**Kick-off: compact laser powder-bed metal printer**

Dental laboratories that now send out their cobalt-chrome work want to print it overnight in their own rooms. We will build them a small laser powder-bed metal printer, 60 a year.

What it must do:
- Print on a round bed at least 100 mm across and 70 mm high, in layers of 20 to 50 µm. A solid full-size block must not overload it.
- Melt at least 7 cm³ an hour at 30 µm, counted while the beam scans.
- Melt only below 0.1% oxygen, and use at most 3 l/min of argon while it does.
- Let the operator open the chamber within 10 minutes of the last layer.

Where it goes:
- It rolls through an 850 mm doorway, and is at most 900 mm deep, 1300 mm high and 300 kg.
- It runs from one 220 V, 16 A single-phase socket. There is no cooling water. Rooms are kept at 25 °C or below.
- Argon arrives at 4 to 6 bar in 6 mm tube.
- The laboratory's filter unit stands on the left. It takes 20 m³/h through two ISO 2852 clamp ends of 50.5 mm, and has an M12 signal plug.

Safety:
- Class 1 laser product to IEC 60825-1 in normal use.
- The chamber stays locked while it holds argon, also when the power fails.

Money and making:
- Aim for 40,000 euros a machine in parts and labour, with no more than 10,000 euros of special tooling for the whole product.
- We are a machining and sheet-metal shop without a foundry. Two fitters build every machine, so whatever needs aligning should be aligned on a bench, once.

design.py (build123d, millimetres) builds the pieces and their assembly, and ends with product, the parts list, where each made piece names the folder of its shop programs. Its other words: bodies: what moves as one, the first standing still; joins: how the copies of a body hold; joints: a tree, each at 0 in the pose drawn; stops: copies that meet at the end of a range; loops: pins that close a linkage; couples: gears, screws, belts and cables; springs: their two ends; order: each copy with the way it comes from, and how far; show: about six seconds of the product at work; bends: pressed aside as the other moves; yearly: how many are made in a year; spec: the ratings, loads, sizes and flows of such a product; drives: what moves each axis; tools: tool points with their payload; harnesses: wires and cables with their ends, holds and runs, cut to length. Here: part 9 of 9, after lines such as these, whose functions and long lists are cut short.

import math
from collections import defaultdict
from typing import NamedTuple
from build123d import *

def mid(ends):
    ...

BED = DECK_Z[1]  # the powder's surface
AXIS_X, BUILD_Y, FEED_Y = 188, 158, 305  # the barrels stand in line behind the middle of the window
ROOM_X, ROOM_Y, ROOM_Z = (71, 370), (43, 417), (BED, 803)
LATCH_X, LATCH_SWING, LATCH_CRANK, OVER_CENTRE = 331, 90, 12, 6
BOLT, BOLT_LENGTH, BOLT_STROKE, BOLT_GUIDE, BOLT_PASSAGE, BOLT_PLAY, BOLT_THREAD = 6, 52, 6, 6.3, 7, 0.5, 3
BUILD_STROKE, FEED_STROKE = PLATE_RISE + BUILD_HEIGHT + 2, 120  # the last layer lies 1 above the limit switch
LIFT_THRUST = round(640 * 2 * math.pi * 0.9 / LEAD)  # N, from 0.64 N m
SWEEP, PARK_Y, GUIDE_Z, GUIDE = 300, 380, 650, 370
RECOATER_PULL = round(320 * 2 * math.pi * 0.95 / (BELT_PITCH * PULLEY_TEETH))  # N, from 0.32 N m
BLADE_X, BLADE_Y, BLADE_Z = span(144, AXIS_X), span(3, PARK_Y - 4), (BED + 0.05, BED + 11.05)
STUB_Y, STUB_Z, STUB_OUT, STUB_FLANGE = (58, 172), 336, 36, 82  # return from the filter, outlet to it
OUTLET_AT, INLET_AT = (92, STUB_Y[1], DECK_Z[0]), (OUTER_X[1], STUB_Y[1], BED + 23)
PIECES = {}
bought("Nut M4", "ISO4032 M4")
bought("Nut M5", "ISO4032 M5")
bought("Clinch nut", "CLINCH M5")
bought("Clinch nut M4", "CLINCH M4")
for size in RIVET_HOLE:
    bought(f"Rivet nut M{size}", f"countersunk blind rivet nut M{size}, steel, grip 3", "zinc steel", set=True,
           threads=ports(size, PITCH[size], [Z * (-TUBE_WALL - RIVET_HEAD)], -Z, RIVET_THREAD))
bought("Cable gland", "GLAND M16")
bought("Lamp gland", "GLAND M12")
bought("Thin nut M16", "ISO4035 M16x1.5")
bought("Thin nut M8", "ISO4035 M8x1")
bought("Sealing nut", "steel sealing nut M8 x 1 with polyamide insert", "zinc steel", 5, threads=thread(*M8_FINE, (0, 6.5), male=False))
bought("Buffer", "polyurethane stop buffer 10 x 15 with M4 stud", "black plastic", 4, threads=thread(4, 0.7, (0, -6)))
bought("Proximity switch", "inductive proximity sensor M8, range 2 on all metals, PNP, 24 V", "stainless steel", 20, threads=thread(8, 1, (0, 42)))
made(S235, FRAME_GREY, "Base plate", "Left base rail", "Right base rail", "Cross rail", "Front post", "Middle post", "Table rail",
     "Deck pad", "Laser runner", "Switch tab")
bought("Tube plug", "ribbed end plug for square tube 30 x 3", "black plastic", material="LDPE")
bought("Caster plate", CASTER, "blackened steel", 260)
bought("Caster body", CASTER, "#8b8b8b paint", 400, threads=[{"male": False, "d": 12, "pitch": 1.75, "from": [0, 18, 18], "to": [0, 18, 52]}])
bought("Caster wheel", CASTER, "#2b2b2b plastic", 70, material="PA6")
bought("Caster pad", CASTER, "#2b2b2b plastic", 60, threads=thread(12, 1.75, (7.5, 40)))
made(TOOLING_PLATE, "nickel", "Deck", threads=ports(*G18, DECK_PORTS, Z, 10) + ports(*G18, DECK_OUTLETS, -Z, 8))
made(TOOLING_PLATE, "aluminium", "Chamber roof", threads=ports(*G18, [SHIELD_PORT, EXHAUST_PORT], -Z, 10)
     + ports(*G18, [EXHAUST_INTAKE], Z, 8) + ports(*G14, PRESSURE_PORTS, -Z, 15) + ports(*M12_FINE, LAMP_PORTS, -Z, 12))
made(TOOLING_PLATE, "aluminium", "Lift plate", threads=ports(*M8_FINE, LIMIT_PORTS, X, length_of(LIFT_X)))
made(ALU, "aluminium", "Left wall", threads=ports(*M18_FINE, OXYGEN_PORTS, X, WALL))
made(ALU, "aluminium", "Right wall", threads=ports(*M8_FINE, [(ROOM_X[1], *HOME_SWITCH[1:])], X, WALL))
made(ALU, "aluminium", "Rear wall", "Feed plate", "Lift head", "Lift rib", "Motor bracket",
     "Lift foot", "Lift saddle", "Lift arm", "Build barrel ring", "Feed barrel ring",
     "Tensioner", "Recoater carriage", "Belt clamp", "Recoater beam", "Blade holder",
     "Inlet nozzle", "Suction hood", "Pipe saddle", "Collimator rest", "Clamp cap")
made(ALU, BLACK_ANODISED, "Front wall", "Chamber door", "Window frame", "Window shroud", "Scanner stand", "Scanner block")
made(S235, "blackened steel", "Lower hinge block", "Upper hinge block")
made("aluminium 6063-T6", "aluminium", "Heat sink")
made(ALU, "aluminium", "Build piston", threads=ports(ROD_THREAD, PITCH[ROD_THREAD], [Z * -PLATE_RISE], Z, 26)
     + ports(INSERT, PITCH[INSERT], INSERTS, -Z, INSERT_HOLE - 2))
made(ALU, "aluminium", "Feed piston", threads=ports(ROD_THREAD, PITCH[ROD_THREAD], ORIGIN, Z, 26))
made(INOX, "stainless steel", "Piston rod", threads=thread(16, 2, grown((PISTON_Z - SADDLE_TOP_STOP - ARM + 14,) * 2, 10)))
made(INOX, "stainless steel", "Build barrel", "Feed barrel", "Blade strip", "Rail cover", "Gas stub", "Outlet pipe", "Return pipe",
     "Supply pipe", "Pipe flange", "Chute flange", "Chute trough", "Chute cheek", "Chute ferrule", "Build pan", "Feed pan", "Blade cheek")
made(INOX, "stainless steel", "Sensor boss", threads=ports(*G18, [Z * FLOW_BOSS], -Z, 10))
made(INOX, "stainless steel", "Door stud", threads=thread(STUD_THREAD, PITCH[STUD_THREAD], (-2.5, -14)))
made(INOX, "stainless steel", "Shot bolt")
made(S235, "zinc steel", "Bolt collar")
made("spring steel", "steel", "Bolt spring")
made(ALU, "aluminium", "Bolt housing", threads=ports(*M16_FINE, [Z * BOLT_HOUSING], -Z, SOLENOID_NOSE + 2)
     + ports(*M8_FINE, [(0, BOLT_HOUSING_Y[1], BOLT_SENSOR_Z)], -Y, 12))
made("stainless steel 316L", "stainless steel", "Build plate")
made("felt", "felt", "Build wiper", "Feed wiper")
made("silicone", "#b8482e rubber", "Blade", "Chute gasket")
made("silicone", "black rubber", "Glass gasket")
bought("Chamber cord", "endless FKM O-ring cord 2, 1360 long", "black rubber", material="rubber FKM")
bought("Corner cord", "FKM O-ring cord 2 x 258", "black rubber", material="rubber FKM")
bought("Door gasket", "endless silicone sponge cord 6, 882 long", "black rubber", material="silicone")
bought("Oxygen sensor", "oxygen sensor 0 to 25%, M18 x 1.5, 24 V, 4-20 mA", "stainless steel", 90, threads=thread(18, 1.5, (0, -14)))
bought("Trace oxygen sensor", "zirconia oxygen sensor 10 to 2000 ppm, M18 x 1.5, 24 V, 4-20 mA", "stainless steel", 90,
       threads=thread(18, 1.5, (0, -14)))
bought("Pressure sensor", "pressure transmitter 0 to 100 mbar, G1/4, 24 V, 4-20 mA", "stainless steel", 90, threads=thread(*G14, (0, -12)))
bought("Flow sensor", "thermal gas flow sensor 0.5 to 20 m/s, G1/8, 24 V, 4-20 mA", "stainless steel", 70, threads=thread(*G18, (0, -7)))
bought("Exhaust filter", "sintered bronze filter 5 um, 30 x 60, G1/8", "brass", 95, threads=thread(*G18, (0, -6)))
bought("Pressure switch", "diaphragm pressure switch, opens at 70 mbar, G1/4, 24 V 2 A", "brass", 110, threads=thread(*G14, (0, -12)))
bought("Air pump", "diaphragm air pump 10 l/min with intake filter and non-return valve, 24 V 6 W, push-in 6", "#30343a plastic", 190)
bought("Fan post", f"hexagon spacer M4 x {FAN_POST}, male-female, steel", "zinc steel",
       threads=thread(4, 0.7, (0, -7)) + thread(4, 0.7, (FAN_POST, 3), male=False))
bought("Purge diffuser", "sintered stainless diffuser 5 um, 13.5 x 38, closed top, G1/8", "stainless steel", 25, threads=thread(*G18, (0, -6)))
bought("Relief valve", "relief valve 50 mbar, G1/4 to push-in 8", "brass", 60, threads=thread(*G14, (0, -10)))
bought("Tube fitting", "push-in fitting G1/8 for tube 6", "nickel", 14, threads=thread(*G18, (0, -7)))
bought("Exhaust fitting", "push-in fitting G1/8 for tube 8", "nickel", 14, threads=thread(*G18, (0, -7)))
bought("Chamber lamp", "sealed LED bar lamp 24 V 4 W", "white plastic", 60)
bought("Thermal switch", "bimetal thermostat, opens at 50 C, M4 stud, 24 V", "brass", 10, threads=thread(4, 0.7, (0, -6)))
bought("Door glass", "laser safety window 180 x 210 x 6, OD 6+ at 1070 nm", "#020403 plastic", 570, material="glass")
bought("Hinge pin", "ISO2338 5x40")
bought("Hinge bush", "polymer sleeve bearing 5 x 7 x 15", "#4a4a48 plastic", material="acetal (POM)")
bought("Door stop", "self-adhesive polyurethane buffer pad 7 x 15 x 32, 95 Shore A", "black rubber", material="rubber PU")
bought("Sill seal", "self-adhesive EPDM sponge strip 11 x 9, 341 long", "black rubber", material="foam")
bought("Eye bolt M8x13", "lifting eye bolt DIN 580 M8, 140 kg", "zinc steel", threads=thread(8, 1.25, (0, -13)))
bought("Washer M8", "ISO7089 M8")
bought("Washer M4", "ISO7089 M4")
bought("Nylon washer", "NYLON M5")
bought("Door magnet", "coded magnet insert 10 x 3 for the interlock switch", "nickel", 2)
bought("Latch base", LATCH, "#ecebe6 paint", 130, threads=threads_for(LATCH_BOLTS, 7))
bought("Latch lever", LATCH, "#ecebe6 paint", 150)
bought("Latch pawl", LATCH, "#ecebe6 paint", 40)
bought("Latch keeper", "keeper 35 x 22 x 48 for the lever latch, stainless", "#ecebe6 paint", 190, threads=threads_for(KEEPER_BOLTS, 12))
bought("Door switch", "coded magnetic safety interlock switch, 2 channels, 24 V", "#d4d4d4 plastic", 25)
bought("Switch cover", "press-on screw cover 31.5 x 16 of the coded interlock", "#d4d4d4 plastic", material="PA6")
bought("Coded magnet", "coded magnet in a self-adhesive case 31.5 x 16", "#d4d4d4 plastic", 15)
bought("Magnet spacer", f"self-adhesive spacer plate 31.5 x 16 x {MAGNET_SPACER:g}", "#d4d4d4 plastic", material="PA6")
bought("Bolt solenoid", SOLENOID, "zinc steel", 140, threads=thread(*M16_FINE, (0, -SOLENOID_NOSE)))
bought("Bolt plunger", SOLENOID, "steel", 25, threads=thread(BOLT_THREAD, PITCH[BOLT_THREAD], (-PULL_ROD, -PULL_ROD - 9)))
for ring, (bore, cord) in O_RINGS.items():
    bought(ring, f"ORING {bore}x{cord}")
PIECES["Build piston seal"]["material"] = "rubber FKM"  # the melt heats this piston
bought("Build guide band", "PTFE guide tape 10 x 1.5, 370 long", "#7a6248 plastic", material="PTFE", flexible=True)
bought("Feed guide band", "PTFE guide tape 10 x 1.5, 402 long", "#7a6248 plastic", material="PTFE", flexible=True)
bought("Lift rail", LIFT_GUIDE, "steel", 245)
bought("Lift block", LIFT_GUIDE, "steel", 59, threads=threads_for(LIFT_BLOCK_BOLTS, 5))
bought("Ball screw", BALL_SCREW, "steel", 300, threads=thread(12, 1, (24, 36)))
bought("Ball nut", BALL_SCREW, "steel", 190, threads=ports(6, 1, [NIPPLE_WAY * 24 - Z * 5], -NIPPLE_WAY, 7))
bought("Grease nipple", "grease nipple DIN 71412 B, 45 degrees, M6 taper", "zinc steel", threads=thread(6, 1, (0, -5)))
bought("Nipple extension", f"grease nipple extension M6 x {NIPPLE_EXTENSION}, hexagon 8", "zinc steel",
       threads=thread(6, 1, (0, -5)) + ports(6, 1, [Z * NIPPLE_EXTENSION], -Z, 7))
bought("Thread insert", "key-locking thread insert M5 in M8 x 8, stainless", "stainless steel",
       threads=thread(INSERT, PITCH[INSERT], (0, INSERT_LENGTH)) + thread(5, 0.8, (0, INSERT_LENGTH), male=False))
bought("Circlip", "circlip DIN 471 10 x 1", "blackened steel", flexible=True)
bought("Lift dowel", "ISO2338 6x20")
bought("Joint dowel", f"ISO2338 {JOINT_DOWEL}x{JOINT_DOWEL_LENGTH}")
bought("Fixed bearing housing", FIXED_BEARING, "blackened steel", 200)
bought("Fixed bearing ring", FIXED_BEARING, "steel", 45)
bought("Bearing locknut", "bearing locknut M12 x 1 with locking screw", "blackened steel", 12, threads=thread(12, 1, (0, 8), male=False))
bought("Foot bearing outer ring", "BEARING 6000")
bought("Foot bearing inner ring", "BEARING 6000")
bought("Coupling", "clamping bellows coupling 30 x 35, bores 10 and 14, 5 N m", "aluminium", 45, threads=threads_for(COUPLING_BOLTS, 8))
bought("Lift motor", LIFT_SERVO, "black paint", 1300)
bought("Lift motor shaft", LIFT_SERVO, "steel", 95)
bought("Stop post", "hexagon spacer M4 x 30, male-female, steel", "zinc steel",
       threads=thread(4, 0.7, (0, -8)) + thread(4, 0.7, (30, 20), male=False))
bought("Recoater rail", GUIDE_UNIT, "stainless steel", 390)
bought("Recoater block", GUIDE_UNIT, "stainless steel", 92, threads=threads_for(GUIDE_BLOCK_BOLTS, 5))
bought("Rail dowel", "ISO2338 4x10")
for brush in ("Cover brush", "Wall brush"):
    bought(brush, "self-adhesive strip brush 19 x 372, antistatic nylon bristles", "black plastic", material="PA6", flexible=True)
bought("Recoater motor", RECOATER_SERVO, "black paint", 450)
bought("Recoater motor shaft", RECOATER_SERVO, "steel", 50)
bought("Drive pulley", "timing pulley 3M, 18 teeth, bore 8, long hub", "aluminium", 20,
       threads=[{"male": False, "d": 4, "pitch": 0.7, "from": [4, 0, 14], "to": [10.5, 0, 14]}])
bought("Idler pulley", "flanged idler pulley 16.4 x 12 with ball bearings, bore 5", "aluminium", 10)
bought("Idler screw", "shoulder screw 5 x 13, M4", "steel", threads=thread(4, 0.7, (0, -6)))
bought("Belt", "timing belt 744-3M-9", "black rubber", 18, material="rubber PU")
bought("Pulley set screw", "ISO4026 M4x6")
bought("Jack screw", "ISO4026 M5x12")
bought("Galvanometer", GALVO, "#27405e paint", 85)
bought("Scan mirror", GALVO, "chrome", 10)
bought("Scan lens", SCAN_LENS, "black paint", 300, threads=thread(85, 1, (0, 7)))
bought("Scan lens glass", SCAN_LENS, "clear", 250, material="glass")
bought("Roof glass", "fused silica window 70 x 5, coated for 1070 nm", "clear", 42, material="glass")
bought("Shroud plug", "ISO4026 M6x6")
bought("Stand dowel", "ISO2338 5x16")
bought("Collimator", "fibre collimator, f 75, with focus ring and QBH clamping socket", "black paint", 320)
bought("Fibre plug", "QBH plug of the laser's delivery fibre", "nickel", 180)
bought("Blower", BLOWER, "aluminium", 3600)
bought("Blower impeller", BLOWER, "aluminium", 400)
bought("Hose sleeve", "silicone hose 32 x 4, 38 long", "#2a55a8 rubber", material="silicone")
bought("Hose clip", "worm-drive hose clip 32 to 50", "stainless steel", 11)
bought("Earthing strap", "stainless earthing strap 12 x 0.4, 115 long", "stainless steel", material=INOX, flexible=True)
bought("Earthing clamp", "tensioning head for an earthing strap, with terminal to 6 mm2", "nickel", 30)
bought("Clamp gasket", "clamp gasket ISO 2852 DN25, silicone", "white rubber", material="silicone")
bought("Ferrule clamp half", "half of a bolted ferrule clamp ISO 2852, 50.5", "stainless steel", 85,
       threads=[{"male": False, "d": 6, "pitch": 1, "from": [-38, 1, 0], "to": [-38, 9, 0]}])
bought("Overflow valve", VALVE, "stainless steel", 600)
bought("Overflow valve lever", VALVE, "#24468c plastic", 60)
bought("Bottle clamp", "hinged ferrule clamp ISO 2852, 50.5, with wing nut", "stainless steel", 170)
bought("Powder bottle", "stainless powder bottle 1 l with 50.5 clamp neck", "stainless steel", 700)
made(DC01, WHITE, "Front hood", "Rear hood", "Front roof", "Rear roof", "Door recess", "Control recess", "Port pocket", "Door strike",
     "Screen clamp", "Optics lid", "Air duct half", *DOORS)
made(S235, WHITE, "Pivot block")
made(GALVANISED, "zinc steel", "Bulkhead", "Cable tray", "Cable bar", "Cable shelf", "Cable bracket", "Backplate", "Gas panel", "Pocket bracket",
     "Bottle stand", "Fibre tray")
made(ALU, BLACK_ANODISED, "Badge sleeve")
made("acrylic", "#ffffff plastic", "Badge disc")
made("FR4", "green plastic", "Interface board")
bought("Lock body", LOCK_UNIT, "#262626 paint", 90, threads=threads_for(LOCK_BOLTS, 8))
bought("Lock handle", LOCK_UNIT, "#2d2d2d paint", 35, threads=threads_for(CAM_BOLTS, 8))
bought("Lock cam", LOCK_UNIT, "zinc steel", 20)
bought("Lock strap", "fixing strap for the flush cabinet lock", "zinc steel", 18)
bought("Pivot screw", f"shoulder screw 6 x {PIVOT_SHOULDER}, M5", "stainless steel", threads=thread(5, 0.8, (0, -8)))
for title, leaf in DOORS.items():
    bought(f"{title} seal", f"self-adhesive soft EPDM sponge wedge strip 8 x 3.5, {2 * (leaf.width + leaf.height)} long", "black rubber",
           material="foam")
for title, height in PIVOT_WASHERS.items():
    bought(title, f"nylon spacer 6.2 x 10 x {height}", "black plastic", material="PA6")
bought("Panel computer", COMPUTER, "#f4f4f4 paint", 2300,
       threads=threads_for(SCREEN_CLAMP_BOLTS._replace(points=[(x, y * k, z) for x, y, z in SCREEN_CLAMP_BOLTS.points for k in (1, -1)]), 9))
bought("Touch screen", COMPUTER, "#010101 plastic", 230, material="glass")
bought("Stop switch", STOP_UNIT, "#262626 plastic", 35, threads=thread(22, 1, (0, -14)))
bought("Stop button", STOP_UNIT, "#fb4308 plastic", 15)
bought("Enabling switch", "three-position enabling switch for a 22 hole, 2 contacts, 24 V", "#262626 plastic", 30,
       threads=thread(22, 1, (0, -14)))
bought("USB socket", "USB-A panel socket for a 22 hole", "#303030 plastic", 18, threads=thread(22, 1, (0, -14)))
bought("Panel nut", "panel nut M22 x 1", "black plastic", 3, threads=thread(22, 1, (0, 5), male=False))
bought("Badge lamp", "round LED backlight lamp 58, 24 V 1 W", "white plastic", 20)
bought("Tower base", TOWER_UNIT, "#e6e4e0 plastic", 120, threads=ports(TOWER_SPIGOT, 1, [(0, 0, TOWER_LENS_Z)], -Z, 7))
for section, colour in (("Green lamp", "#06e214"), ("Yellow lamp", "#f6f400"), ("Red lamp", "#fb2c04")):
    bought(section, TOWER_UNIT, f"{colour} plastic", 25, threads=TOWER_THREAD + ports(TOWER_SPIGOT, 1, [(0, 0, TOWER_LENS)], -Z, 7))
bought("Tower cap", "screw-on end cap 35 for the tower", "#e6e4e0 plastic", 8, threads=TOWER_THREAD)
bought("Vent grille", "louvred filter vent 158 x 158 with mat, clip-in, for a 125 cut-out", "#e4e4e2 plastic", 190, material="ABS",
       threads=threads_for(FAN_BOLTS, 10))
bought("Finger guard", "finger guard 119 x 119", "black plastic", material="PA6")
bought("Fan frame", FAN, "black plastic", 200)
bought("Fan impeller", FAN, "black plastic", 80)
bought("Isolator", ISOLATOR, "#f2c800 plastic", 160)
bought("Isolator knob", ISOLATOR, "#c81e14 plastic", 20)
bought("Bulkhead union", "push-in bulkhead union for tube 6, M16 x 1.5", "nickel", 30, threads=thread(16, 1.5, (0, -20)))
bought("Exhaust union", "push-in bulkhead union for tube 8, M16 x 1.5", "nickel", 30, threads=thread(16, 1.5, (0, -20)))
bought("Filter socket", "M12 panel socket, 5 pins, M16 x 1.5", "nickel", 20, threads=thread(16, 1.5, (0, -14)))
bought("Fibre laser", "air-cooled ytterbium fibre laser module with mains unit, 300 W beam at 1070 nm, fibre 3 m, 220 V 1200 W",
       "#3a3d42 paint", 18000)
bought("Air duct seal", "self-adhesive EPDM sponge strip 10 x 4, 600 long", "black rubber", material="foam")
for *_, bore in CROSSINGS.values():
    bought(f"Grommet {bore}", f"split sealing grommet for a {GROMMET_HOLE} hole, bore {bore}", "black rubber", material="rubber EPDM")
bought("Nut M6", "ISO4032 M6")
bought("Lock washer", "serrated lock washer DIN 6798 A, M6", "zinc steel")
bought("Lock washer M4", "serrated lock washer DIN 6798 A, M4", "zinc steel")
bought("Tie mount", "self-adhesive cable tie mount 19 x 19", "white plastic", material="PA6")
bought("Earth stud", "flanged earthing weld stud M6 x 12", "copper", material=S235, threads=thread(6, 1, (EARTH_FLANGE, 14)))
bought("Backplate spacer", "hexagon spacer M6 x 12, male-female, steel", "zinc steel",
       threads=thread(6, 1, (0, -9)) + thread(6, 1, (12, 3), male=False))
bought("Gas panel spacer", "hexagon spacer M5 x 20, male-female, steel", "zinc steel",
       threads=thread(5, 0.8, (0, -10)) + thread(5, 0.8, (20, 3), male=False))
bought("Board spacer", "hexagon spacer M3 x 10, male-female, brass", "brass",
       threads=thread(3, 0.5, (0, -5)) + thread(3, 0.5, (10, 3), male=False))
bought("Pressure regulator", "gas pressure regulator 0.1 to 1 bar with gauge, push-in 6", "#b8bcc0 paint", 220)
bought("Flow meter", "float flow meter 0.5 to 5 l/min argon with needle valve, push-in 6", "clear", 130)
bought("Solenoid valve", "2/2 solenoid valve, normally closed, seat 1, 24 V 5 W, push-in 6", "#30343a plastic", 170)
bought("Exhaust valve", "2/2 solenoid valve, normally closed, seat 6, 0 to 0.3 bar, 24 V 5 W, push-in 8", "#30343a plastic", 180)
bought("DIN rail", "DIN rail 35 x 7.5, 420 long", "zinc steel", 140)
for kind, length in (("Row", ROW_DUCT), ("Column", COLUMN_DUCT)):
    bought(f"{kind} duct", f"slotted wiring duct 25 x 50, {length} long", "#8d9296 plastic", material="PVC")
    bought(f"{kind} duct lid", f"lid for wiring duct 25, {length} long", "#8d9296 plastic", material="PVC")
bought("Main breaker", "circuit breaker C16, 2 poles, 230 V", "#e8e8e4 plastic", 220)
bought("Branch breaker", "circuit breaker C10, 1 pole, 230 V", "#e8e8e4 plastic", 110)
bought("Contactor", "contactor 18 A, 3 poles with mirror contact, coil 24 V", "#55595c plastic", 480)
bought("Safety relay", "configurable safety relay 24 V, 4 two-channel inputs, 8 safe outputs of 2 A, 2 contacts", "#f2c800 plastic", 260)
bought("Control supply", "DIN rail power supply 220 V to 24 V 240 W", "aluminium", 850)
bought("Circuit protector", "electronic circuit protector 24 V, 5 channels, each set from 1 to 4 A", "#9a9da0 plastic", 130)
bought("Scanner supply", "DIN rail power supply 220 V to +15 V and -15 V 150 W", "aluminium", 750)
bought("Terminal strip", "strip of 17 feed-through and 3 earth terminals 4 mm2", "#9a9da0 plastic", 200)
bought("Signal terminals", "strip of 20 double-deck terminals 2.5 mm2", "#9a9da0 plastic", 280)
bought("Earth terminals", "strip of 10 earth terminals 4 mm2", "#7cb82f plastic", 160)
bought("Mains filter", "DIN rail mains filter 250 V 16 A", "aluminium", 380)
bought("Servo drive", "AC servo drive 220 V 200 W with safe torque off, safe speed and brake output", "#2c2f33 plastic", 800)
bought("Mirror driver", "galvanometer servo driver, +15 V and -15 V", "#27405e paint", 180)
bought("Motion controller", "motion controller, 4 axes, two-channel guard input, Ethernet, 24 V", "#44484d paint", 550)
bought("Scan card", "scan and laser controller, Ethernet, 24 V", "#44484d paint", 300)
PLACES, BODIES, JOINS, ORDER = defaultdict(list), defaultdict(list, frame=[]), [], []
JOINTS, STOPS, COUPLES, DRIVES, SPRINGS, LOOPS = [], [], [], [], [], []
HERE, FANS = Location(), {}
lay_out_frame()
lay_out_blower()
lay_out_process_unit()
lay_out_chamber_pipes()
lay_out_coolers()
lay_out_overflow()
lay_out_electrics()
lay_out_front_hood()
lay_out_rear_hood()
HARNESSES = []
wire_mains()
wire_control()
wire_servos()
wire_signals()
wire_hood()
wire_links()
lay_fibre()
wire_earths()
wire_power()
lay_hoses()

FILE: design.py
product = {
    "name": "Laser powder-bed metal printer",
    "yearly": 60,
    "pieces": PIECES,
    "bodies": BODIES,
    "joins": JOINS,
    "joints": JOINTS,
    "stops": STOPS,
    "couples": COUPLES,
    "springs": SPRINGS,
    "loops": LOOPS,
    "bends": [[f"{brush} brush-1", "Recoater carriage-1"] for brush in ("Cover", "Wall")],
    "drives": DRIVES,
    # A full build of solid cobalt-chrome, and a full feed barrel of its powder
    "tools": [{"on": "Build plate-1", "at": [AXIS_X, BUILD_Y, BED], "payload_kg": 7.5},
              {"on": "Feed plate-1", "at": [AXIS_X, FEED_Y, BED - FEED_STROKE], "payload_kg": 8},
              {"on": "Blade holder-1", "at": [AXIS_X, mid(BLADE_Y), BED], "payload_kg": 0.1}],
    "order": ORDER,
    "harnesses": HARNESSES,
    "show": [{"move": {"shot bolt": BOLT_STROKE, "latch": LATCH_SWING, "front door lock": 90}, "seconds": 0.4},
             {"move": {"chamber door": 110, "front door": 100}, "seconds": 0.7},
             {"light": True, "seconds": 0.1},
             {"move": {"recoater": SWEEP}, "seconds": 0.8},
             {"move": {"chamber door": 0, "front door": 0}, "seconds": 0.6},
             {"move": {"latch": 0, "shot bolt": 0, "front door lock": 0}, "seconds": 0.3},
             {"move": {"recoater": 0, "build lift": -10, "feed lift": 15}, "seconds": 1.5},
             {"move": {"recoater": SWEEP}, "seconds": 1.5},
             {"move": {"x mirror": 6, "y mirror": -6, "blower": 720, **dict.fromkeys(FANS, 360)}, "seconds": 0.3},
             {"move": {"x mirror": -6, "y mirror": 6, "blower": 1440, **dict.fromkeys(FANS, 720)}, "seconds": 0.3}],
    "spec": {
        "size": [None, None, 1173],
        "grams": 240000,
        "volts": 220, "watts": 2500,
        "mates": [["Gas stub-1", "tri-clamp 50.5"], ["Gas stub-2", "tri-clamp 50.5"], ["Control recess-1", "22 hole"],
                  ["Motor bracket-1", "FK 12 mount"], ["Lift arm-1", "nut housing 16"], ["Chamber roof-1", "G1/4 port"]],
        "work": [{"drive": "build lift", "by": "motor", "out": "build lift", "travel": BUILD_STROKE, "newtons": 400, "rated": LIFT_THRUST},
                 {"drive": "feed lift", "by": "motor", "out": "feed lift", "travel": FEED_STROKE, "newtons": 400, "rated": LIFT_THRUST},
                 {"drive": "recoater", "by": "motor", "out": "recoater", "travel": SWEEP, "newtons": 15, "rated": RECOATER_PULL}],
        # From the filter through the blower to the nozzle, and from the suction hood back to the filter
        "flows": [{"of": "argon", "bar": 0.1, "in": [2 - STUB_OUT, STUB_Y[0], STUB_Z], "out": [ROOM_X[1], *INLET_AT[1:]], "bore": 20},
                  {"of": "argon", "bar": 0.03, "in": [*OUTLET_AT[:2], BED - 2], "out": [2 - STUB_OUT, STUB_Y[1], STUB_Z], "bore": 20}],
        "loads": [{"on": "Build plate-1", "newtons": 75}, {"on": "Feed plate-1", "newtons": 80}],
    },
}
